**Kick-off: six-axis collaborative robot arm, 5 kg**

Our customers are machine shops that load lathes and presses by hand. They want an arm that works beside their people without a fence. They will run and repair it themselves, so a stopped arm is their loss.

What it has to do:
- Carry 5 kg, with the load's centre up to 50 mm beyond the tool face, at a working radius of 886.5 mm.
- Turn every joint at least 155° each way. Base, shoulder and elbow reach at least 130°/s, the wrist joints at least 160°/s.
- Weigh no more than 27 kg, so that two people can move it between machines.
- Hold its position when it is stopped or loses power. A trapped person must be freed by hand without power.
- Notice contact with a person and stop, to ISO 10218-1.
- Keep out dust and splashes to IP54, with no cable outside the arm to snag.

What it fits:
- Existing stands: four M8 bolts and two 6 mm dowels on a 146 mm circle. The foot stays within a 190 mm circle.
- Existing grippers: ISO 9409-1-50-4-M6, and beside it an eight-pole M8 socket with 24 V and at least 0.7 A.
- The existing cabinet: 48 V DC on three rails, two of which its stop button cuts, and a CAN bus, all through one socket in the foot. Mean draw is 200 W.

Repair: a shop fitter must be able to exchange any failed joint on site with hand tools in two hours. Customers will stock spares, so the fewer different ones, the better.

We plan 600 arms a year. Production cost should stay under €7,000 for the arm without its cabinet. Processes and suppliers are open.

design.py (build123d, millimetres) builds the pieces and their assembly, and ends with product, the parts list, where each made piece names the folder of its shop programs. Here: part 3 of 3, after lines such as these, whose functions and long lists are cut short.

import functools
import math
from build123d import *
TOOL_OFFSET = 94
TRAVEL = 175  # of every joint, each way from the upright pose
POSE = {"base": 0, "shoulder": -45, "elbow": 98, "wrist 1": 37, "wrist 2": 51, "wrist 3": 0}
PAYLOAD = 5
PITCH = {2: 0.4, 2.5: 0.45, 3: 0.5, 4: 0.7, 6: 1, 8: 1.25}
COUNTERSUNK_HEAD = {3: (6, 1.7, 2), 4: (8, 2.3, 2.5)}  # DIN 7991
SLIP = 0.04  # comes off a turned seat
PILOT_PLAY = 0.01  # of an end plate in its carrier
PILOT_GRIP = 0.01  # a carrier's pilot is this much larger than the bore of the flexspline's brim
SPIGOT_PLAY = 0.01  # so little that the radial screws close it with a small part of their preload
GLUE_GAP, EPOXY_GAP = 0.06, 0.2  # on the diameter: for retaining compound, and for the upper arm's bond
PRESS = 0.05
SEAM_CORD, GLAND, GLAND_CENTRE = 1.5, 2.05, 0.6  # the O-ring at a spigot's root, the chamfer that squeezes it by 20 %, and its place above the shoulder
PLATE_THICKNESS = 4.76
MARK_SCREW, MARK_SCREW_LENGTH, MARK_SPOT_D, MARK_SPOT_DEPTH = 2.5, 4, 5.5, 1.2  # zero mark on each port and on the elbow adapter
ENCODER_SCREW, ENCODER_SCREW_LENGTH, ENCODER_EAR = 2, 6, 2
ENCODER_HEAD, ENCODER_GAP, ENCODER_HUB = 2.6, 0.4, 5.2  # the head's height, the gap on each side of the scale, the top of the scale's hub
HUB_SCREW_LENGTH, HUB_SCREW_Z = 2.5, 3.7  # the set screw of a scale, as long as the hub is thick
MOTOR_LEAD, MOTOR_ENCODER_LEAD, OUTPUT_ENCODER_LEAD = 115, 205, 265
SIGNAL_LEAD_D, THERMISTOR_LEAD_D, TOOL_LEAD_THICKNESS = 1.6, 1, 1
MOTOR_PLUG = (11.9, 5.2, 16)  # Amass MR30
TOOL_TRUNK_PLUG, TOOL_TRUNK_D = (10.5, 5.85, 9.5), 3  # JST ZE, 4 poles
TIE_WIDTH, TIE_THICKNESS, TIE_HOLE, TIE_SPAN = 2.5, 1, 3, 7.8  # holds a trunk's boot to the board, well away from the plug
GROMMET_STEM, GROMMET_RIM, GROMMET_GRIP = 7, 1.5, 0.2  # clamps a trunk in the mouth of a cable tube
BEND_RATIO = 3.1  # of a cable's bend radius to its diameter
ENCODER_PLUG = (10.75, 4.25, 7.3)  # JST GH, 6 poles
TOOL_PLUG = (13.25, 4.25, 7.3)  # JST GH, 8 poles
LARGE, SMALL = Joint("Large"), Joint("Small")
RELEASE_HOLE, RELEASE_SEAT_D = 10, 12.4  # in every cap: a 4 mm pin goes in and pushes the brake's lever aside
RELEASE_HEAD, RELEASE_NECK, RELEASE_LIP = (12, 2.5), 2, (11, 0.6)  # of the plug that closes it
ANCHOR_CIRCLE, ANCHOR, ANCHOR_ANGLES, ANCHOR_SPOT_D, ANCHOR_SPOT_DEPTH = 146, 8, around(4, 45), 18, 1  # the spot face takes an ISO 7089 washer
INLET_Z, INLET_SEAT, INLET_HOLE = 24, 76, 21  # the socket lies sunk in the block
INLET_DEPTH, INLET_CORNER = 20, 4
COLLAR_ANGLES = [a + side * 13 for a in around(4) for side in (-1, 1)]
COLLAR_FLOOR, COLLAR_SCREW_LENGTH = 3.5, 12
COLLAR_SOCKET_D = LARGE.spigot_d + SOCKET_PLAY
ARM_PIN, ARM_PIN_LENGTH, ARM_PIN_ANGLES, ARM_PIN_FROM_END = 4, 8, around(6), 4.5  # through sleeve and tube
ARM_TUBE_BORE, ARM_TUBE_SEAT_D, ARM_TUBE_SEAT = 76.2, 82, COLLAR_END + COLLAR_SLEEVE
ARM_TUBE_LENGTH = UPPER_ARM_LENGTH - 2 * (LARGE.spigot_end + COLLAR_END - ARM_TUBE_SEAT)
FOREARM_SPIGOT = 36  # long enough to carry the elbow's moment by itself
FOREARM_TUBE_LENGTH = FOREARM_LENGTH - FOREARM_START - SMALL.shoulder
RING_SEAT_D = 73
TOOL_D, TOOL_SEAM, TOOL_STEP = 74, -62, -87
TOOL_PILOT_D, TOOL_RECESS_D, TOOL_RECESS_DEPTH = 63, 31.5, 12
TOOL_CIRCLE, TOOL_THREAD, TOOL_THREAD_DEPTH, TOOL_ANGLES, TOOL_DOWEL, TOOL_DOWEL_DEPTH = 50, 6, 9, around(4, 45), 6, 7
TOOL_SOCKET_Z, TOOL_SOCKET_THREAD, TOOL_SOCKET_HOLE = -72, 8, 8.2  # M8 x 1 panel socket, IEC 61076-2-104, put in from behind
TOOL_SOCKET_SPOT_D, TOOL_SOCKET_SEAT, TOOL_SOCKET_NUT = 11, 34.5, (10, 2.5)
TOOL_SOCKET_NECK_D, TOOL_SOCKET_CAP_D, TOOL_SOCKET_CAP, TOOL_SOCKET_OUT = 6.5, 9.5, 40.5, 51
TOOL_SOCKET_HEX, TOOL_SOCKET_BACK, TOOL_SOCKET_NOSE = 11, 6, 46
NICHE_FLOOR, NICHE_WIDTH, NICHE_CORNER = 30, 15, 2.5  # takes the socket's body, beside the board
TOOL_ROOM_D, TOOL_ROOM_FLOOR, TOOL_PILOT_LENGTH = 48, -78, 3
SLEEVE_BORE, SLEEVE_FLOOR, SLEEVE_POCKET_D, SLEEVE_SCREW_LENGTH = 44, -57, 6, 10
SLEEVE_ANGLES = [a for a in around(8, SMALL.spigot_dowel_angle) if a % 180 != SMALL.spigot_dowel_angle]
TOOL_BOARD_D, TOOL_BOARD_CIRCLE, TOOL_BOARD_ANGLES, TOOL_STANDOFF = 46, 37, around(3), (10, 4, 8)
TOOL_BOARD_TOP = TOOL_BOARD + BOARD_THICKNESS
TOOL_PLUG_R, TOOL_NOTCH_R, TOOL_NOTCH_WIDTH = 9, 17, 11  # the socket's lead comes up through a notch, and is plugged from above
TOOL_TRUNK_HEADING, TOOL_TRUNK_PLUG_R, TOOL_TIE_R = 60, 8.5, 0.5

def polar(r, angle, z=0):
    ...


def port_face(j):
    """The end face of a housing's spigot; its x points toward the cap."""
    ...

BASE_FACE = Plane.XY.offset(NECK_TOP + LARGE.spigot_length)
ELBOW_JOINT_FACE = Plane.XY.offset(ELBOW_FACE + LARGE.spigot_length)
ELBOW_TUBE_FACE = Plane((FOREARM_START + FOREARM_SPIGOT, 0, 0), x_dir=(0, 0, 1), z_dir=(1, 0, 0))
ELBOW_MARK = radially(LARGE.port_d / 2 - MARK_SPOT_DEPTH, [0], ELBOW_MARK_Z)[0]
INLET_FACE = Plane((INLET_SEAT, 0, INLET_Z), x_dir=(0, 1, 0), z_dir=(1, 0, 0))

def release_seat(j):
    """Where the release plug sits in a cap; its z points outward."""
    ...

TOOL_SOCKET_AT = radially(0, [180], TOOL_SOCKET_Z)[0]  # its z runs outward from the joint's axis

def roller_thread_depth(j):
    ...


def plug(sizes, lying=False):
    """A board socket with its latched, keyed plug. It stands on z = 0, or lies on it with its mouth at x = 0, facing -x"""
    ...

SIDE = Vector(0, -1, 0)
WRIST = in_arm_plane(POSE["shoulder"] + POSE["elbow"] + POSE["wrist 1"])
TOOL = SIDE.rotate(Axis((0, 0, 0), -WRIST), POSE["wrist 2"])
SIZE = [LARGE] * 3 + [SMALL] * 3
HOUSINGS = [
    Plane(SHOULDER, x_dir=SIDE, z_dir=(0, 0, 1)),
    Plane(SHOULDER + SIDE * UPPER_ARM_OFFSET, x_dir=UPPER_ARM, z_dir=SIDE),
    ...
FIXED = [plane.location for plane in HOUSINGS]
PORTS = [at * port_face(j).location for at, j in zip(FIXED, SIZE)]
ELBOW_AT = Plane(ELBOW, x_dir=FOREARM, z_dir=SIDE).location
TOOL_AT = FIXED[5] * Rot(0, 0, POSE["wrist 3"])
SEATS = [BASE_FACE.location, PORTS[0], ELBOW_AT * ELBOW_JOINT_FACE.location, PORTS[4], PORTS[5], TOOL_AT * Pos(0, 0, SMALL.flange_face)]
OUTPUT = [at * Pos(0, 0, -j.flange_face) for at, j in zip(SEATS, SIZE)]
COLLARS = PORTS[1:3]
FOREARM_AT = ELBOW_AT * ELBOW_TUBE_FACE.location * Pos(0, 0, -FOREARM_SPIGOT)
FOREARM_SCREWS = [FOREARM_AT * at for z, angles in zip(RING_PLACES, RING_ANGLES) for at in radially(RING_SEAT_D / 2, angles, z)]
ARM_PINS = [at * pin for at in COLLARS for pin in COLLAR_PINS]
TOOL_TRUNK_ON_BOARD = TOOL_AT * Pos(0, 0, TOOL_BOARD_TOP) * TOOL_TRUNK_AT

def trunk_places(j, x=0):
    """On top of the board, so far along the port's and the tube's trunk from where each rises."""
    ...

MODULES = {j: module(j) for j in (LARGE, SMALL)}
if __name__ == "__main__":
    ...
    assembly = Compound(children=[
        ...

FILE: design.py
        TOOL_AT * Pos(-TOOL_PLUG_R, 0, TOOL_BOARD_TOP) * plug(TOOL_PLUG),  # Tool lead socket-1
    ])

    # ------------------------------------------------------------ product
    JOINTS = list(POSE)
    LINKS = ["base", "shoulder link", "upper arm", "forearm", "wrist 1 link", "wrist 2 link", "tool flange"]
    HOUSING_LINK, OUTPUT_LINK = [1, 2, 2, 3, 4, 5], [0, 1, 3, 4, 5, 6]
    WHITE, BLUE, GREY = "#f1f0ed paint", "#1c5cd0 plastic", "#85868a rubber"

    def copies(k, *pieces):
        """The names of those pieces' copies in joint k."""
        j = SIZE[k]
        return [f"{j.name} {piece}-{k % 3 * len(MODULES[j][piece][2]) + n + 1}" for piece in pieces for n in range(len(MODULES[j][piece][2]))]

    def numbered(piece, last, first=1):
        return [f"{piece}-{n}" for n in range(first, last + 1)]

    def point(at, *xyz):
        return list((at * Pos(*xyz)).position)

    def way(at, *xyz):
        return list((at * Pos(*xyz)).position - at.position)

    def made(name, material, finish, **more):
        return {name: {"folder": name.lower().replace(" ", "_"), "material": material, "finish": finish, **more}}

    def bought(name, grams, material="steel", finish="steel", **more):
        return {"bought": name, "grams": grams, "material": material, "finish": finish, **more}

    def thread(d, start, end, male=False):
        return {"male": male, "d": d, "pitch": PITCH[d], "from": list(start), "to": list(end)}

    def tapped(d, circle, angles, start, end):
        return [thread(d, polar(circle / 2, a, start), polar(circle / 2, a, end)) for a in angles]

    def bought_standoff(d, body, stud, depth):
        return {"bought": f"hexagon standoff M{d} x {body}, male-female", "material": "brass", "finish": "brass",
                "threads": [thread(d, (0, 0, 0), (0, 0, -stud), male=True), thread(d, (0, 0, body), (0, 0, body - depth))]}

    def radial_screw(j):
        return {"bought": f"countersunk socket screw DIN 7991 M{j.screw}x{j.radial_length}, 10.9", "material": "steel", "finish": "zinc steel",
                "threads": [thread(j.screw, (0, 0, -COUNTERSUNK_HEAD[j.screw][1]), (0, 0, -j.radial_length), male=True)]}

    def seam_ring(j):
        return {"bought": f"ORING {j.seam_ring_d}x{SEAM_CORD}", "material": "rubber NBR"}

    def grommet(j, d):
        return {"bought": f"split cable grommet for a {d} mm cable in a {j.tube_bore} mm bore", "material": "rubber EPDM", "finish": "black rubber"}

    def fine_thread(start, end, male=False):
        return {**thread(TOOL_SOCKET_THREAD, (0, 0, start), (0, 0, end), male), "pitch": 1}

    TIE = bought(f"cable tie {TIE_WIDTH} x 100", 0.2, "PA6", "white plastic", flexible=True)

    # Steel socket cap screws are 12.9. Every screw gets thread lock but those of the caps, which it would crack: they have a nylon patch, and are tightened to 200 N.
    # The foundry delivers the A356 castings in T6, though their threads would also hold as cast, and the foam is closed-cell EPDM
    # The small output flange is hard-anodised on its seal track alone, whose size and smoothness hold after coating.
    # A drive's rated torque is within its reducer's limit for the mean load (140 or 14 N m), and its peak within that for starts and stops (217 or 36 N m)
    def module_pieces(j):
        def pick(large, small):
            return large if j is LARGE else small

        def screw(d, length):
            return {"bought": f"ISO4762 M{d}x{length}"}

        def scale_thread(bore):
            return [thread(ENCODER_SCREW, (bore / 2 + HUB_SCREW_LENGTH, 0, HUB_SCREW_Z), (bore / 2, 0, HUB_SCREW_Z))]

        def socket(name, grams):
            return bought(name, grams, "PA6", "black plastic")

        reducer = f"strain wave reducer size {pick(25, 14)}, ratio {j.ratio - 1}, hat type, high-torque series, with sealed crossed roller bearing {j.flex_d + 2:.0f} x {j.reducer_d}"
        motor = pick("frameless brushless motor 80 x 20, 48 V, 1.5 N m rated, 4.5 N m peak, 0.13 N m/A", "frameless brushless motor 50 x 10, 48 V, 0.25 N m rated, 0.8 N m peak, 0.1 N m/A")
        motor += ", with a 10k NTC thermistor in its winding"
        brake = f"spring-applied brake {pick('1.8 N m, 48 V 9 W', '0.32 N m, 48 V 5 W')}, with splined hub and hand release"
        bearing, tube_bearing = pick(("ball bearing 6807-2RS C3 35x47x7", "ball bearing 6704-ZZ 20x27x4"), ("ball bearing 6705-2RS C3 25x32x4", "ball bearing 6702-ZZ 15x21x4"))
        commutating = f"hollow optical encoder 14 bit, absolute in one turn, with ABZ and PWM outputs, aluminium hub, bore {j.encoder_seat_d}, 3.3 V"  # the brake's field doesn't disturb it
        absolute = f"hollow magnetic absolute encoder 17 bit, bore {j.tube_bearing[0]}, 3.3 V"
        trunk = f"right-angle Micro-Fit+ socket and plug, {pick(8, 6)} poles, 12 A a pole"
        own = {
            "housing": ("aluminium A356", WHITE), "motor carrier": ("aluminium 6061-T6", "aluminium"), "end plate": ("aluminium 6061-T6", "aluminium"),
            "motor shaft": ("alloy steel 42CrMo4", "steel"), "output flange": pick(("steel C45", "blackened steel"), ("aluminium 6061-T6", "aluminium")), "cable tube": ("stainless steel 304", "stainless steel"),
            "encoder plate": ("aluminium 5052-H32", "aluminium"), "drive board": ("FR4", "green"), "cap": ("PC-ABS", BLUE), "cap gasket": ("foam", "black foam"),
            "band": ("rubber EPDM", GREY),
        }
        sold = {
            "mark screw": {**screw(MARK_SCREW, MARK_SCREW_LENGTH), "finish": "stainless steel"},
            "cartridge dowel": {"bought": f"ISO2338 {j.dowel}x{j.clock_length}"},
            "stator": bought(motor, pick(560, 105), finish="copper"),
            "stator key screw": {"bought": f"ISO4026 M{j.screw}x{j.key_length}"},
            "rotor": bought(motor, pick(125, 21)),
            "shaft seal": bought("radial shaft seal {}x{}x{} NBR".format(*j.seal), pick(7, 2), "rubber NBR", "black rubber"),
            "tube seal": bought("springless shaft seal {}x{}x{} FKM".format(*j.tube_seal), pick(0.6, 0.3), "rubber FKM", "black rubber"),
            "motor bearing inner ring": bought(bearing, pick(11, 3)),
            "motor bearing outer ring": bought(bearing, pick(18, 4)),
            "wave washer": bought(f"wave spring washer for a {j.bearing[1]} mm bearing, free height {j.washer_free}, {pick(115, 46)} N at {j.washer_room}", pick(1.4, 0.4), "spring steel", flexible=True),
            "lead bush": {"bought": f"silicone cable sleeve {j.motor_lead_d + THERMISTOR_LEAD_D} x {j.lead_slot}", "material": "silicone", "finish": "black rubber"},
            "end plate dowel": {"bought": f"ISO2338 {j.light_screw}x{j.plate_dowel_length}"},
            "end plate screw": screw(j.light_screw, j.plate_screw_length),
            "brake": bought(brake, pick(250, 72), finish="blackened steel", threads=tapped(ENCODER_SCREW, j.brake_circle, j.ear_angles, j.brake_top, j.brake_top - ENCODER_SCREW_LENGTH)),
            "brake release lever": bought(brake, pick(5, 1.5)),
            "brake hub": bought(brake, pick(20, 9)),
            "brake disc": bought(brake, pick(15, 3)),
            "hub retaining ring": bought(f"retaining ring without lugs for a {j.brake_seat_d} mm shaft", pick(2, 0.8), "spring steel", flexible=True),
            "brake screw": screw(j.light_screw, j.brake_screw_length),
            "motor encoder": bought(commutating, pick(8, 3), "PA6-GF30", "black plastic"),
            "motor encoder ring": bought(commutating, pick(5, 2.5), "aluminium", "aluminium", threads=scale_thread(j.encoder_seat_d)),
            "motor encoder set screw": {"bought": f"ISO4026 M{ENCODER_SCREW}x{HUB_SCREW_LENGTH}"},
            "motor encoder screw": screw(ENCODER_SCREW, ENCODER_SCREW_LENGTH),
            "flexspline": bought(reducer, pick(115, 38)),
            "circular spline": bought(reducer, pick(185, 41)),
            "brim O-ring": {"bought": f"ORING {j.brim_ring_d}x{j.face_cord}", "material": "rubber NBR"},
            "spline O-ring": {"bought": f"ORING {j.spline_ring_d}x{j.face_cord}", "material": "rubber NBR"},
            "wave generator": bought(reducer, pick(150, 26)),
            "crossed roller bearing outer ring": bought(reducer, pick(500, 150), finish="blackened steel"),
            "crossed roller bearing inner ring": bought(reducer, pick(490, 125), threads=tapped(j.screw, j.output_circle, j.output_angles, j.spline_back, j.spline_back + roller_thread_depth(j))),
            "wave generator screw, thread lock": screw(j.light_screw, j.cam_length),
            "reducer screw, thread lock": screw(j.screw, j.fixing_length),
            "output seal": bought("springless shaft seal {}x{}x{} NBR, greased".format(*j.output_seal), pick(6, 2), "rubber NBR", "black rubber"),
            "output screw, thread lock": screw(j.screw, j.output_length),
            "spigot dowel": {"bought": f"ISO2338 {j.dowel}x{j.spigot_dowel_length}"},
            "spigot O-ring": seam_ring(j),
            "radial screw, thread lock": radial_screw(j),
            "pillar": bought_standoff(j.screw, *j.pillar),
            "encoder plate dowel": {"bought": f"ISO2338 {j.dowel}x{j.pin_length}"},
            "tube bearing inner ring": bought(tube_bearing, pick(2.5, 1.5)),
            "tube bearing outer ring": bought(tube_bearing, pick(3.5, 2)),
            "output encoder": bought(absolute, pick(9, 4), "PA6-GF30", "black plastic"),
            "output encoder ring": bought(absolute, pick(14, 7), threads=scale_thread(j.tube_bearing[0])),
            "output encoder set screw": {"bought": f"ISO4026 M{ENCODER_SCREW}x{HUB_SCREW_LENGTH}"},
            "output encoder screw": screw(ENCODER_SCREW, ENCODER_SCREW_LENGTH),
            "board spacer": bought_standoff(j.screw, *j.spacer),
            "port socket": socket(trunk, 3),
            "tube socket": socket(trunk, 3),
            "trunk tie": TIE,
            "motor socket": socket("MR30 socket and plug, 3 poles, 15 A, 30 A peak", 3),
            "thermistor socket": socket("JST GH socket and plug, 2 poles, 1 A", 0.3),
            "brake socket": socket("JST GH socket and plug, 2 poles, 1 A", 0.3),
            "motor encoder socket": socket("upright JST GH socket and plug, 6 poles", 0.5),
            "output encoder socket": socket("upright JST GH socket and plug, 6 poles", 0.5),
            "cap post": bought_standoff(j.screw, *j.post),
            "cap screw": {"bought": f"ISO7380 M{j.screw}x{j.button_length}", "finish": "stainless steel"},
            "release plug": bought(f"blanking plug for a {RELEASE_HOLE} mm hole in a {RELEASE_NECK} mm wall", 0.6, "rubber EPDM", "red rubber", flexible=True),
        }
        pieces = {f"{j.name} {name}": entry for name, entry in sold.items()}
        for name, (material, finish) in own.items():
            pieces |= made(f"{j.name} {name}", material, finish)
        return pieces

    SHORT_SCREW = {"bought": f"ISO7380 M3x{SMALL.button_length}", "finish": "stainless steel"}
    pieces = {
        **made("Base", "aluminium A356", WHITE), **made("Base cover", "aluminium 5052-H32", "aluminium"),
        **made("Collar", "aluminium 6061-T6", WHITE), **made("Upper arm tube", "aluminium 6061-T6", WHITE),
        **made("Elbow adapter", "aluminium A356", WHITE), **made("Forearm tube", "aluminium 6061-T6", WHITE), **made("Forearm ring", "rubber EPDM", GREY),
        **made("Tool sleeve", "aluminium 6061-T6", "aluminium"), **made("Tool flange", "aluminium 6061-T6", "aluminium"), **made("Tool board", "FR4", "green"),
        **module_pieces(LARGE), **module_pieces(SMALL),
        "Base cover screw": SHORT_SCREW, "Base socket screw": SHORT_SCREW, "Tool board screw": SHORT_SCREW, "Forearm screw, thread lock": radial_screw(SMALL),
        "Collar O-ring": seam_ring(LARGE), "Forearm O-ring": seam_ring(SMALL), "Tool flange O-ring": seam_ring(SMALL),
        "Base socket": bought("rectangular panel socket with gasket, 8 poles, 48 V 35 A, IP65", 40, "zinc", "nickel"),
        "Collar dowel": {"bought": f"ISO2338 {LARGE.dowel}x{LARGE.spigot_dowel_length}"},
        "Upper arm pin": {"bought": f"ISO2338 {ARM_PIN}x{ARM_PIN_LENGTH}"},
        "Elbow mark screw": {"bought": f"ISO4762 M{MARK_SCREW}x{MARK_SCREW_LENGTH}", "finish": "stainless steel"},
        "Collar screw, thread lock": {"bought": f"ISO4762 M{LARGE.screw}x{COLLAR_SCREW_LENGTH}", "finish": "zinc steel"},
        "Tool flange dowel": {"bought": f"ISO2338 {SMALL.dowel}x{SMALL.spigot_dowel_length}"},
        "Tool sleeve screw": {"bought": f"ISO4762 M{SMALL.screw}x{SLEEVE_SCREW_LENGTH}"},
        "Large trunk grommet": grommet(LARGE, LARGE.trunk_d), "Elbow trunk grommet": grommet(LARGE, SMALL.trunk_d), "Small trunk grommet": grommet(SMALL, SMALL.trunk_d), "Tool trunk tie": TIE,
        "Tool socket": bought("M8 panel socket for rear mounting, 8 poles, 30 V 1.5 A, with seal and flat lead", 6, "brass", "nickel",
                              threads=[fine_thread(NICHE_FLOOR, TOOL_SOCKET_SEAT + TOOL_SOCKET_NUT[1] + 0.3, True), fine_thread(TOOL_SOCKET_CAP, TOOL_SOCKET_NOSE, True)]),
        "Tool socket nut": bought("slotted ring nut M8 x 1", 0.6, "brass", "nickel", threads=[fine_thread(TOOL_SOCKET_SEAT, TOOL_SOCKET_SEAT + TOOL_SOCKET_NUT[1])]),
        "Tool socket cap": bought("sealing cap M8 x 1", 3.5, "brass", "nickel", threads=[fine_thread(TOOL_SOCKET_CAP, TOOL_SOCKET_NOSE)]),
        "Tool board standoff": bought_standoff(SMALL.screw, *TOOL_STANDOFF),
        "Tool trunk socket": bought("right-angle JST ZE socket and plug, 4 poles, 2 A", 0.8, "PA6", "black plastic"),
        "Tool lead socket": bought("upright JST GH socket and plug, 8 poles", 0.6, "PA6", "black plastic"),
    }

    TOOL_HEAD = ["Tool sleeve-1", "Tool flange-1", "Tool flange O-ring-1", "Tool flange dowel-1", "Tool socket-1", "Tool socket nut-1", "Tool socket cap-1",
                 "Tool board-1", "Tool trunk socket-1", "Tool trunk tie-1", "Tool lead socket-1", *numbered("Tool sleeve screw", len(SLEEVE_ANGLES)), *numbered("Tool board standoff", 3), *numbered("Tool board screw", 3)]
    bodies = {link: [] for link in LINKS}
    bodies["base"] += ["Base-1", "Base cover-1", "Base socket-1", *numbered("Base cover screw", 4), *numbered("Base socket screw", 4)]
    bodies["upper arm"] += ["Upper arm tube-1", *numbered("Upper arm pin", len(ARM_PINS)), *numbered("Collar", 2), *numbered("Collar dowel", 2), *numbered("Collar O-ring", 2), *numbered("Collar screw, thread lock", 2 * len(COLLAR_ANGLES))]
    bodies["forearm"] += ["Elbow adapter-1", "Elbow mark screw-1", "Forearm tube-1", *numbered("Forearm ring", 2), "Forearm O-ring-1", *numbered("Forearm screw, thread lock", len(FOREARM_SCREWS))]
    bodies["tool flange"] += TOOL_HEAD
    SPIGOT_OF = ["Base-1", "Large housing-1", "Elbow adapter-1", "Small housing-2", "Small housing-3", "Tool sleeve-1"]
    TRUNK_SOCKETS = ["port socket", "tube socket"]
    GROMMETS = [*numbered("Large trunk grommet", 2), "Elbow trunk grommet-1", *numbered("Small trunk grommet", 2)]
    SOCKETS = [*TRUNK_SOCKETS, "motor socket", "thermistor socket", "brake socket", "motor encoder socket", "output encoder socket"]
    AXES = [Vector(0, 0, 1), SIDE, SIDE, SIDE, -WRIST, TOOL]
    joints, rotor_joints, couples, drives = [], [], [], []

    # The collars are etched and bonded with epoxy, and their pins hold shoulder and elbow parallel; the lead bushes are bonded with silicone, and the rest with retaining compound.
    # A stator is bonded, since a shrink fit would open the bore that centres the end plate.
    joins = [["Upper arm tube-1", "Collar-1", "glue"], ["Upper arm tube-1", "Collar-2", "glue"], ["Collar dowel-1", "Large housing-2", "press"], ["Collar dowel-2", "Large housing-3", "press"],
             ["Tool flange dowel-1", "Tool flange-1", "press"], ["Tool trunk socket-1", "Tool board-1", "solder"], ["Tool lead socket-1", "Tool board-1", "solder"],
             ["Tool trunk tie-1", "Tool board-1", "tie"], ["Forearm tube-1", "Elbow adapter-1", "glue"], *([f"Upper arm pin-{n + 1}", f"Collar-{n // len(ARM_PIN_ANGLES) + 1}", "press"] for n in range(len(ARM_PINS)))]
    for k, (name, j) in enumerate(zip(JOINTS, SIZE)):
        body_of = {"housing": LINKS[HOUSING_LINK[k]], "output": LINKS[OUTPUT_LINK[k]], "rotor": f"{name} rotor"}
        for piece, (side, _, _) in MODULES[j].items():
            bodies.setdefault(body_of[side], []).extend(copies(k, piece))
        axis = {"type": "hinge", "at": list(HOUSINGS[k].origin), "axis": list(AXES[k])}
        # The ranges are the controller's, which also keeps a folded elbow from bringing the wrist against the base joint or the shoulder
        joints.append({"name": name, "on": LINKS[k], "moves": LINKS[k + 1], **axis, "range": [-TRAVEL - POSE[name], TRAVEL - POSE[name]]})
        rotor_joints.append({"name": f"{name} motor", "on": body_of["housing"], "moves": body_of["rotor"], **axis})
        onward = OUTPUT_LINK[k] - HOUSING_LINK[k]  # the first two joints stand on their output flanges
        couples.append({"follows": f"{name} motor", "drive": name, "ratio": j.ratio * onward, "unit": True,
                        "between": copies(k, "wave generator", "circular spline" if onward > 0 else "flexspline")})
        drives.append({"joint": name, "by": copies(k, "stator", "rotor"), "rated": j.rated, "peak": j.peak, "speed": j.speed, "brake": True})
        for piece, seat, how in [("stator", "motor carrier", "glue"), ("shaft seal", "motor carrier", "press"), ("cartridge dowel", "motor carrier", "press"),
                                 ("end plate dowel", "motor carrier", "press"), ("lead bush", "end plate", "glue"), ("rotor", "motor shaft", "glue"), ("motor bearing inner ring", "motor shaft", "press"),
                                 ("tube seal", "motor shaft", "press"), ("hub retaining ring", "motor shaft", "snap"), ("output seal", "housing", "press"), ("cable tube", "output flange", "press"),
                                 ("encoder plate dowel", "end plate", "press"), ("tube bearing outer ring", "encoder plate", "press"), ("trunk tie", "drive board", "tie"),
                                 ("flexspline", "motor carrier", "press"), ("wave generator", "motor shaft", "press"), ("tube bearing inner ring", "cable tube", "glue"), ("release plug", "cap", "snap"),
                                 *((s, "drive board", "solder") for s in SOCKETS)]:
            joins += [[copy, *copies(k, seat), how] for copy in copies(k, piece)]
        joins.append([*copies(k, "spigot dowel"), SPIGOT_OF[k], "press"])
    for k, copy in enumerate(GROMMETS):
        bodies[LINKS[OUTPUT_LINK[k]]].append(copy)
        joins.append([copy, *copies(k, "cable tube"), "press"])

    # ------------------------------------------------------------ order of assembly
    def put(names, at=None, side=(0, 0, 1), travel=0):
        return {"put": names, **({"from": way(at, *side), "travel": travel} if at else {})}

    def driven_radially(names, places):
        return [put([name], at, travel=15) for name, at in zip(names, places)]

    DOWN = (0, 0, -1)

    def module_steps(k):
        """One joint module, built on the bench."""
        j, name, at = SIZE[k], JOINTS[k], FIXED[k]

        def first(*kinds):
            return put(copies(k, *kinds))

        def above(travel, *kinds):
            return put(copies(k, *kinds), at, travel=travel)

        def below(travel, *kinds):
            return put(copies(k, *kinds), at, DOWN, travel)

        def radial(kind):
            side, _, places = MODULES[j][kind]
            return put(copies(k, kind), (OUTPUT[k] if side == "output" else at) * places[0], travel=15)

        front, rear = zip(copies(k, "motor bearing inner ring"), copies(k, "motor bearing outer ring"))
        return {"group": f"{name} module", "steps": [
            first("housing"), above(10, "mark screw"),
            {"group": f"{name} cartridge", "steps": [
                first("motor carrier"), above(45, "shaft seal"), above(45, "stator"), radial("stator key screw"), above(20, "end plate dowel"), below(20, "cartridge dowel"),
                {"group": f"{name} shaft", "steps": [first("motor shaft"), below(10, "tube seal"), above(65, "rotor")]},
                put([f"@{name} shaft"], at, travel=75), below(20, "wave washer"), put(list(front), at, DOWN, 20),
                above(40, "end plate"), above(10, "lead bush"), above(15, "end plate screw"), put(list(rear), at, travel=40),
                above(30, "brake", "brake release lever", "brake hub", "brake disc"), above(20, "hub retaining ring"), above(25, "brake screw"),
                above(15, "motor encoder", "motor encoder ring"), above(10, "motor encoder screw"), radial("motor encoder set screw"), below(45, "brim O-ring"),
                below(45, "flexspline", "circular spline", "wave generator", "crossed roller bearing outer ring", "crossed roller bearing inner ring"),
                below(20, "wave generator screw, thread lock"), above(15, "encoder plate dowel"), above(15, "pillar")]},
            put([f"@{name} cartridge"], at, travel=125), below(55, "reducer screw, thread lock"), below(15, "output seal"), below(15, "spline O-ring"),
            {"group": f"{name} output", "steps": [first("output flange"), above(15, "cable tube")]},
            put([f"@{name} output"], at, DOWN, 130), below(40, "output screw, thread lock"),
            {"group": f"{name} encoder plate", "steps": [first("encoder plate"), above(10, "tube bearing inner ring", "tube bearing outer ring")]},
            put([f"@{name} encoder plate"], at, travel=25), above(15, "output encoder", "output encoder ring"), radial("output encoder set screw"),
            above(15, "output encoder screw"), above(20, "board spacer"),
            {"group": f"{name} board", "steps": [first("drive board"), *((above if s in TRUNK_SOCKETS else below)(10, s) for s in SOCKETS)]},
            put([f"@{name} board"], at, travel=30), above(15, "cap post"), *([grommet_step(k, 25)] if 0 < k < len(GROMMETS) else [])]}

    def grommet_step(k, travel):
        """The trunk is threaded through the tube, and its grommet is pushed home."""
        return put([GROMMETS[k]], SEATS[k], DOWN, travel)

    def radial_steps(k):
        return driven_radially(copies(k, "radial screw, thread lock"), [OUTPUT[k] * at for at in MODULES[SIZE[k]]["radial screw, thread lock"][2]])

    def spigot_steps(k):
        """The spigot that joint k sits on gets its dowel and its O-ring."""
        return [put(copies(k, piece), SEATS[k], travel=15) for piece in ("spigot dowel", "spigot O-ring")]

    def with_port(k, *steps):
        """A module, and what goes onto its port."""
        group = module_steps(k)
        return {**group, "steps": [*group["steps"], *steps]}

    def for_collar(k):
        return with_port(k, *(put([f"Collar {piece}-{k}"], PORTS[k], travel=15) for piece in ("dowel", "O-ring")))

    def collar_screws(k):
        """Each comes in from the side, beside the tube, drops into its scallop and is tightened by an angle driver."""
        return [{"put": [f"Collar screw, thread lock-{k * len(COLLAR_ANGLES) + n + 1}"], "path": [way(COLLARS[k], 0, 0, 25), way(COLLARS[k], *polar(40, angle))]} for n, angle in enumerate(COLLAR_ANGLES)]

    def cap_steps(k):
        """A cap goes on with its release plug in place."""
        name, at = JOINTS[k], FIXED[k]
        return [put(copies(k, "cap gasket"), at, travel=55),
                {"group": f"{name} cap", "steps": [put(copies(k, "cap")), put(copies(k, "release plug"), at * release_seat(SIZE[k]), travel=15)]},
                put([f"@{name} cap"], at, travel=55), put(copies(k, "cap screw"), at, travel=15)]

    HALF = len(SMALL.radial_angles)
    order = [
        put(["Base-1"]), *spigot_steps(0), with_port(0, *spigot_steps(1)), put(["@base module"], SEATS[0], travel=20), *radial_steps(0),
        put(["Base socket-1"], INLET_FACE.location, travel=35), put(numbered("Base socket screw", 4), INLET_FACE.location, travel=20), grommet_step(0, 75),
        put(["Base cover-1"], SEATS[0], DOWN, 10), put(numbered("Base cover screw", 4), SEATS[0], DOWN, 15),
        for_collar(1), put(["@shoulder module"], SEATS[1], travel=20), *radial_steps(1),
        {"group": "upper arm", "steps": [put(["Upper arm tube-1"]), put(["Collar-1"], COLLARS[0], DOWN, 45), put(["Collar-2"], COLLARS[1], DOWN, 45),
                                         *driven_radially(numbered("Upper arm pin", len(ARM_PINS)), ARM_PINS)]},
        put(["@upper arm"], COLLARS[0], travel=25), *collar_screws(0),
        for_collar(2), put(["@elbow module"], COLLARS[1], DOWN, 25), *collar_screws(1),
        {"group": "elbow adapter", "steps": [put(["Elbow adapter-1"]), put(["Elbow mark screw-1"], ELBOW_AT * ELBOW_MARK, travel=10), *spigot_steps(2)]},
        put(["@elbow adapter"], SEATS[2], DOWN, 20), *radial_steps(2),
        {"group": "forearm", "steps": [put(["Forearm tube-1"]), with_port(3, put(["Forearm O-ring-1"], PORTS[3], travel=15)), put(["@wrist 1 module"], FOREARM_AT, travel=20),
                                       *driven_radially(numbered("Forearm screw, thread lock", 2 * HALF, HALF + 1), FOREARM_SCREWS[HALF:])]},
        put(["@forearm"], FOREARM_AT, travel=45), *driven_radially(numbered("Forearm screw, thread lock", HALF), FOREARM_SCREWS),
        with_port(4, *spigot_steps(3)), put(["@wrist 2 module"], SEATS[3], DOWN, 20), *radial_steps(3),
        with_port(5, *spigot_steps(4)), put(["@wrist 3 module"], SEATS[4], DOWN, 20), *radial_steps(4),
        {"group": "tool head", "steps": [
            put(["Tool flange-1"]), put(["Tool flange dowel-1"], TOOL_AT, travel=15), {"put": ["Tool socket-1"], "path": [way(TOOL_AT, 25, 0, 0), way(TOOL_AT, 0, 0, 25)]},
            *(put([f"Tool socket {piece}-1"], TOOL_AT * TOOL_SOCKET_AT, travel=15) for piece in ("nut", "cap")), put(numbered("Tool board standoff", 3), TOOL_AT, travel=25),
            {"group": "tool board", "steps": [put(["Tool board-1"]), put(["Tool trunk socket-1", "Tool lead socket-1"], TOOL_AT, travel=10), {"put": ["Tool trunk tie-1"], "in_place": "tied"}]},
            put(["@tool board"], TOOL_AT, travel=20), put(numbered("Tool board screw", 3), TOOL_AT, travel=15), put(["Tool flange O-ring-1"], TOOL_AT, travel=35),
            put(["Tool sleeve-1"], TOOL_AT, travel=25), put(numbered("Tool sleeve screw", len(SLEEVE_ANGLES)), TOOL_AT, travel=30), *spigot_steps(5)]},
        put(["@tool head"], SEATS[5], DOWN, 20), *radial_steps(5),
        # The trunks are threaded as the links go on; then each is plugged from above, with the boards in place, and tied down
        *({"put": copies(k, "trunk tie"), "in_place": "tied"} for k in range(6)),
        *(step for k in range(6) for step in cap_steps(k)),
        # Each rubber band waits on its housing or tube while the joint is pushed together, and is rolled over the screws last
        *({"put": [name], "in_place": "opened"} for name in [*(copies(k, "band")[0] for k in range(6)), *numbered("Forearm ring", 2)]),
    ]

    # ------------------------------------------------------------ cables
    def on_way(body, at, *stations):
        """Stations (point, direction) of a cable, from a piece's coordinates."""
        return [[body, point(at, *p), way(at, *d)] for p, d in stations]

    def bend(centre, radius, start, end):
        """Stations along an arc in the xz plane; the angles run from +x toward +z."""
        turn, angles = math.copysign(1, end - start), [math.radians(start + (end - start) * n / 3) for n in range(4)]
        return [((centre[0] + radius * math.cos(a), 0, centre[1] + radius * math.sin(a)), (-turn * math.sin(a), 0, turn * math.cos(a))) for a in angles]

    def backward(stations):
        return [[body, p, [-v for v in d]] for body, p, d in stations[::-1]]

    def off_the_board(k, riser):
        """From a trunk plug on top of a board, through its tie and down."""
        j = SIZE[k]
        return on_way(LINKS[HOUSING_LINK[k]], FIXED[k] * riser, ((j.plug_x, 0, j.trunk_plug[1] / 2), (-1, 0, 0)), *bend((j.trunk_bend, -j.bend_depth), j.trunk_bend, 90, 180))

    def down_the_tube(k):
        """Through the middle of the board and the grommet at the output flange; it twists along the tube, between tie and grommet."""
        return off_the_board(k, trunk_places(SIZE[k])[1]) + on_way(LINKS[OUTPUT_LINK[k]], SEATS[k], ((0, 0, GROMMET_STEM), DOWN), ((0, 0, -GROMMET_RIM), DOWN))

    def out_of_the_port(k):
        """Through the board's notch, down beside the motor, leaning toward the middle of the port, and out along its axis."""
        j = SIZE[k]
        riser, body = polar(j.riser_r, j.riser_angle), LINKS[HOUSING_LINK[k]]
        radius = j.spigot_end - riser.X - GROMMET_RIM - 1
        lean = Rot(2 * math.degrees(math.atan2(-riser.Y, j.board_top - j.bend_depth + radius)), 0, 0)
        return off_the_board(k, trunk_places(j)[0]) + on_way(body, FIXED[k] * lean, *bend((riser.X + radius, radius), radius, 180, 270))

    def cable(d, stations, finish="black rubber"):
        return {"d": d, "finish": finish, "through": stations}

    def module_leads(k):
        j, body, up, out = SIZE[k], LINKS[HOUSING_LINK[k]], (0, 0, 1), (1, 0, 0)
        radius, mouth, winding = BEND_RATIO * SIGNAL_LEAD_D, j.board - ENCODER_PLUG[2], j.stack_end + j.winding

        def along(angle, *stations):
            return on_way(body, FIXED[k] * Rot(0, 0, angle), *stations)

        def out_and_up(d, level):
            """From the side of a unit of that diameter to a plug that hangs under the board's edge."""
            return ((d / 2, 0, level), out), *bend((j.edge_plug_r - radius, level + radius), radius, 270, 360), ((j.edge_plug_r, 0, mouth), up)

        def looped():
            """From the output encoder down, round and up into its plug; the loop lets the plug be drawn."""
            level, turn = j.spider_top + ENCODER_HEAD / 2 - radius, OUTPUT_ENCODER_LEAD + j.encoder_lead_turn
            start, end = polar(j.encoder_d / 2 + radius, turn, level), polar(j.edge_plug_r, OUTPUT_ENCODER_LEAD, level)
            across, half = Plane(start, x_dir=end - start, z_dir=up).location, (end - start).length / 2
            return (along(turn, *bend((j.encoder_d / 2, level), radius, 90, 0)) + on_way(body, FIXED[k] * across, *bend((half, 0), half, 180, 360)[1:])
                    + along(OUTPUT_ENCODER_LEAD, ((j.edge_plug_r, 0, mouth), up)))

        return [
            cable(j.motor_lead_d, along(MOTOR_LEAD, *(((j.motor_lead_r, -THERMISTOR_LEAD_D / 2, z), up) for z in (winding, j.board - MOTOR_PLUG[2]))), "orange rubber"),
            cable(THERMISTOR_LEAD_D, along(MOTOR_LEAD, *(((j.motor_lead_r, j.motor_lead_d / 2, z), up) for z in (winding, j.plate_top)),
                                           *(((j.thermistor_plug_r, 0, z), up) for z in (j.board - MOTOR_PLUG[2], mouth))), "white rubber"),
            cable(SIGNAL_LEAD_D, along(j.brake_lead, *out_and_up(j.brake_d, j.brake_top - 3)), "red rubber"),
            cable(SIGNAL_LEAD_D, along(MOTOR_ENCODER_LEAD, *out_and_up(j.encoder_d, j.brake_top + ENCODER_HEAD / 2)), "grey rubber"),
            cable(SIGNAL_LEAD_D, looped(), "grey rubber"),
        ]

    def tool_trunk():
        """From its plug through the tie on the tool board, and in an S of slack up into the last tube."""
        radius, level, start = BEND_RATIO * TOOL_TRUNK_D, TOOL_TRUNK_PLUG[1] / 2, TOOL_TIE_R - TIE_WIDTH / 2
        centre = Vector(start, level + radius)
        back = centre + polar(2 * radius, 180 - TOOL_TRUNK_SWING)
        return on_way("tool flange", TOOL_TRUNK_ON_BOARD, ((TOOL_TRUNK_PLUG_R, 0, level), (-1, 0, 0)), *bend((centre.X, centre.Y), radius, 270, 180 - TOOL_TRUNK_SWING),
                      *bend((back.X, back.Y), radius, -TOOL_TRUNK_SWING, 0)[1:])

    def tool_lead():
        """From the back of the tool socket up through the board's notch, over and down into its plug."""
        back, top = TOOL_SOCKET_BACK - NICHE_FLOOR, TOOL_BOARD_TOP + TOOL_PLUG[2]
        radius = (-TOOL_PLUG_R - back) / 3
        return on_way("tool flange", TOOL_AT, *bend((back, TOOL_SOCKET_Z + radius), radius, 270, 360), *bend((-TOOL_PLUG_R - radius, top + TOOL_LEAD_SLACK), radius, 180, 0), ((-TOOL_PLUG_R, 0, top), DOWN))

    INLET_BEND, ELBOW_BEND, TOOL_TRUNK_SWING, TOOL_LEAD_SLACK = 30, 45, 55, 5
    # Rails: the cabinet feeds three of 48 V DC, with one return, and the CAN bus to the base socket. Nothing in the arm joins one rail to another.
    #   Motor rail: the six bridges only; 2.5 A mean, to which the controller limits it. Its breaker (12 A lasting, 24 A for 2 s) guards the smallest plug on it; the controller plans its moves
    #     within those 24 A, and the braking resistor is in the cabinet.
    #   Brake rail: the six coils only; 0.9 A to open them, fused at 1.5 A in the cabinet and at 0.5 A on each board. Once open, each is held by PWM at half
    #     its current, which leaves 2.9 or 1.6 W in coil and clamp.
    #   Control rail: 0.8 A, fused at 1.5 A in the cabinet. Each drive board makes 12 V (0.3 A, gate drivers) and 3.3 V (0.15 A, controller, bus and encoders)
    #     from it. The tool board makes 3.3 V and 24 V from it, each with a converter of its own; an electronic fuse limits the tool socket's 24 V (0.8 A) to 0.9 A,
    #     below the converter's limit, reports a fault to the board's controller and is switched by it.
    # The stop button opens two contactors in series, each with a pole in the motor rail and one in the brake rail. A motor that runs on can't feed the coils,
    #   so the brakes close whatever the boards do; encoders and tool keep their supply. With no power at all, a 4 mm pin through a cap's release hole pushes the brake's lever aside and frees that joint.
    # Trunk: cores of 1.3 mm2 for motor rail and return, four to the elbow and two beyond, two of 0.25 mm2 for the other rails, and a twisted pair, from the base
    #   socket through the tube and port sockets of all six drive boards. Four thin cores (control rail, return, pair) go on to the tool board, which ends the bus.
    #   The fine-strand cores lie loose in a braided sleeve, so that they twist with a joint. Each end has a shrunk boot, which is tied to its board 8 to 10 mm
    #   from the plug. A grommet clamps the trunk at each output flange, so that only the length in the smooth tube twists; each length is drawn as one round cable
    # In each joint: motor (limited to 18 A or 6.5 A, which give the peak torque) - three-core lead - motor socket - the board's bridge; brake - two-core lead -
    #   brake socket - its fuse and low-side switch; motor encoder - six-core lead - timer inputs, whose PWM gives the rotor's angle before the brake opens;
    #   output encoder - six-core lead - SPI; the winding's thermistor - two-core lead - analogue input. A second thermistor lies at the bridge.
    #   From 85 C in the winding or 70 C at the bridge the drive lowers its current limit; at 100 or 85 C it stops and closes the brake.
    # There is no fan, and no stop button on the arm.
    # Tool socket - flat eight-core lead - tool board. Its supply is 24 V or off
    # The leads inside a joint are single cores that bow aside by the few millimetres which a plug needs; each is drawn as one cable
    cables = [
        cable(LARGE.trunk_d, on_way("base", Location(), ((INLET_SEAT - INLET_DEPTH, 0, INLET_Z), (-1, 0, 0)), *bend((INLET_BEND, INLET_Z + INLET_BEND), INLET_BEND, 270, 180)) + backward(down_the_tube(0))),
        cable(LARGE.trunk_d, out_of_the_port(0) + backward(down_the_tube(1))),
        cable(LARGE.trunk_d, out_of_the_port(1) + backward(out_of_the_port(2))),
        cable(SMALL.trunk_d, down_the_tube(2) + on_way("forearm", ELBOW_AT, *bend((ELBOW_BEND, ELBOW_BEND), ELBOW_BEND, 180, 270)) + backward(out_of_the_port(3))),
        cable(SMALL.trunk_d, down_the_tube(3) + backward(out_of_the_port(4))),
        cable(SMALL.trunk_d, down_the_tube(4) + backward(out_of_the_port(5))),
        cable(TOOL_TRUNK_D, off_the_board(5, trunk_places(SMALL)[1]) + backward(tool_trunk())),
        cable(TOOL_LEAD_THICKNESS, tool_lead(), "grey rubber"),
        *(lead for k in range(6) for lead in module_leads(k)),
    ]

    def fit(d, z, size, at=Location(), **more):
        """A round face of that diameter about the z of a place, held to the size."""
        return {"at": point(at, *polar(d / 2, 100, z)), "size": size, "ra": 0.8, **more}

    def spigot_fit(j, face):
        return fit(j.spigot_d - SPIGOT_PLAY, -1.5, "js6", face.location)

    def level(r, z, place):
        """A plane face, held to its place along the axis."""
        return {"at": list(polar(r, 100, z)), "place": place}

    def held(face, register, *others):
        """Stands on a face at that (r, z), and is centred by the register."""
        return {"general": "ISO 2768-mK", "datums": [list(polar(face[0], 100, face[1])), register["at"]], "features": [register, *others]}

    tolerances = {
        "Tool flange": held((TOOL_CIRCLE / 2, -TOOL_OFFSET), fit(TOOL_RECESS_D, TOOL_RECESS_DEPTH / 2 - TOOL_OFFSET, "H7"), fit(TOOL_ROOM_D, TOOL_SEAM - 2, "H7", position=0.05),
                            fit(TOOL_PILOT_D, TOOL_STEP - 2, "h8")),
        "Tool sleeve": held((SMALL.spigot_d / 2 - 1, SMALL.flange_face), spigot_fit(SMALL, Plane.XY.offset(SMALL.flange_face)), fit(TOOL_ROOM_D - SLIP, TOOL_SEAM - 1.5, "h7", position=0.05)),
        "Base": held((ANCHOR_CIRCLE / 2, 0), spigot_fit(LARGE, BASE_FACE)),
        "Elbow adapter": held((LARGE.spigot_dowel_r, ELBOW_JOINT_FACE.origin.Z), spigot_fit(LARGE, ELBOW_JOINT_FACE), fit(SMALL.spigot_d - GLUE_GAP, -1.5, "h7", ELBOW_TUBE_FACE.location)),
        "Collar": held((LARGE.spigot_d / 2 - 0.6, 0), fit(COLLAR_SOCKET_D, -2, "H8"), fit(ARM_TUBE_SEAT_D, 0, "H8", position=0.1)),
        "Upper arm tube": held((ARM_TUBE_SEAT_D / 2 + 0.5, ARM_TUBE_SEAT), *(fit(ARM_TUBE_SEAT_D - EPOXY_GAP, z, "h8") for z in (ARM_TUBE_SEAT / 2, ARM_TUBE_LENGTH - ARM_TUBE_SEAT / 2))),
        "Forearm tube": held((RING_SEAT_D / 2 - 1, 0), fit(SMALL.spigot_d, FOREARM_SPIGOT / 2, "H7"), fit(SMALL.spigot_d, FOREARM_TUBE_LENGTH - SMALL.spigot_length + 1, "H6")),
        "together": [["Collar", "Upper arm tube"]],
    }
    for j in (LARGE, SMALL):
        tolerances[f"{j.name} housing"] = held((j.fixing_circle / 2, j.ring_face), fit(j.reducer_d, j.ring_face + 2, "H7"),
                                               fit(j.output_seal[1], j.flange_rim - 2, "H8", position=0.1), spigot_fit(j, port_face(j)))
        tolerances[f"{j.name} motor carrier"] = held((j.fixing_circle / 2, j.brim_back), fit(j.brim_bore + PILOT_GRIP, j.brim_back - 0.4, "js6"),
                                                     fit(j.bearing[1], j.front_bearing + 2, "H6", position=0.01), fit(j.stator_d, j.stack_end, "H6", position=0.025),
                                                     fit(j.seal[1], j.seal_z + 2, "H8", position=0.05), level(j.brim_bore / 2 - 2, j.pilot_face, 0.05))
        tolerances[f"{j.name} end plate"] = held((j.stator_d / 2 + 0.5, j.carrier_end), fit(j.stator_d - PILOT_PLAY, j.carrier_end - 1, "js6"),
                                                 fit(j.bearing[1], j.plate_top - 2, "H6", position=0.02), level(j.bearing[1] / 2 - 0.5, j.rear_bearing, 0.03), level(j.brake_circle / 2, j.plate_top, 0.03))
        tolerances[f"{j.name} output flange"] = held((j.tube_foot_d, j.flange_face), fit(j.spigot_d, j.flange_face - 1, "H6"), fit(j.spline_d, j.spline_face + 1, "H7", position=0.03),
                                                     fit(j.tube_foot_d, j.well_floor - 2, "H7", position=0.03), fit(j.output_seal[0], j.flange_rim - 2, "h9", position=0.05, ra=0.4))
        tolerances[f"{j.name} motor shaft"] = held((j.bearing[0] / 2 + 0.4, j.rear_bearing), fit(j.bearing_seat_d, j.front_bearing + 2, "js5"),
                                                   fit(j.bearing_seat_d, j.rear_bearing + 2, "js5", position=0.01), fit(j.tube_seal[1], j.spline_back + 1, "H8", position=0.05),
                                                   fit(j.seal[0], j.seal_z + 1, "h9", position=0.05, ra=0.4), level(j.encoder_seat_d / 2 + 0.4, j.brake_top, 0.05),
                                                   *(fit(d - SLIP, z, "h7") for d, z in ((j.brake_seat_d, j.plate_top + 2), (j.encoder_seat_d, j.brake_top + 2))))
        tolerances[f"{j.name} cable tube"] = held(((j.tube_bore + j.tube_foot_d) / 4, j.flange_face), fit(j.tube_foot_d + PRESS, j.well_floor - 2, "js6"),
                                                  fit(j.tube_d, j.tube_bearing_z + 2, "h5", position=0.05, ra=0.4))
        tolerances[f"{j.name} encoder plate"] = held((j.encoder_d / 2 - 1, 0), fit(j.tube_bearing_seat_d, PLATE_THICKNESS - 2, "H6"),
                                                     level(j.tube_bearing[1] / 2 - 0.5, PLATE_THICKNESS - j.tube_bearing[2], 0.05))

    product = {
        "name": "Six-axis collaborative robot arm, 5 kg",
        "yearly": 600,
        "pieces": pieces,
        "bodies": bodies,
        "joins": joins,
        "joints": joints + rotor_joints,
        "couples": couples,
        "drives": drives,
        "tools": [{"on": "Tool flange-1", "at": point(TOOL_AT, 0, 0, -TOOL_OFFSET), "payload_kg": PAYLOAD}],
        "cables": cables,
        "tolerances": tolerances,
        "order": order,
        "show": [
            {"move": {"shoulder": 55, "elbow": -5, "wrist 1": -50, "wrist 2": 39, "wrist 3": 90}, "seconds": 1.1},
            {"move": {"shoulder": 82, "elbow": 3, "wrist 1": -85}, "seconds": 0.8},
            {"move": {"shoulder": 55, "elbow": -5, "wrist 1": -50}, "seconds": 0.7},
            {"move": {"base": 120, "wrist 3": -90}, "seconds": 1.5},
            {"move": {"shoulder": 102, "elbow": -37, "wrist 1": -65}, "seconds": 0.9},
            {"move": dict.fromkeys(JOINTS, 0), "seconds": 1.5},
        ],
        "stands": False,
        "mounted": ["Base-1"],
        "spec": {"grams": 24000, "volts": 48, "watts": 200, "ip": 54, "mates": [["Tool flange-1", f"PCD {TOOL_CIRCLE}"], ["Base-1", f"PCD {ANCHOR_CIRCLE}"]]},
    }
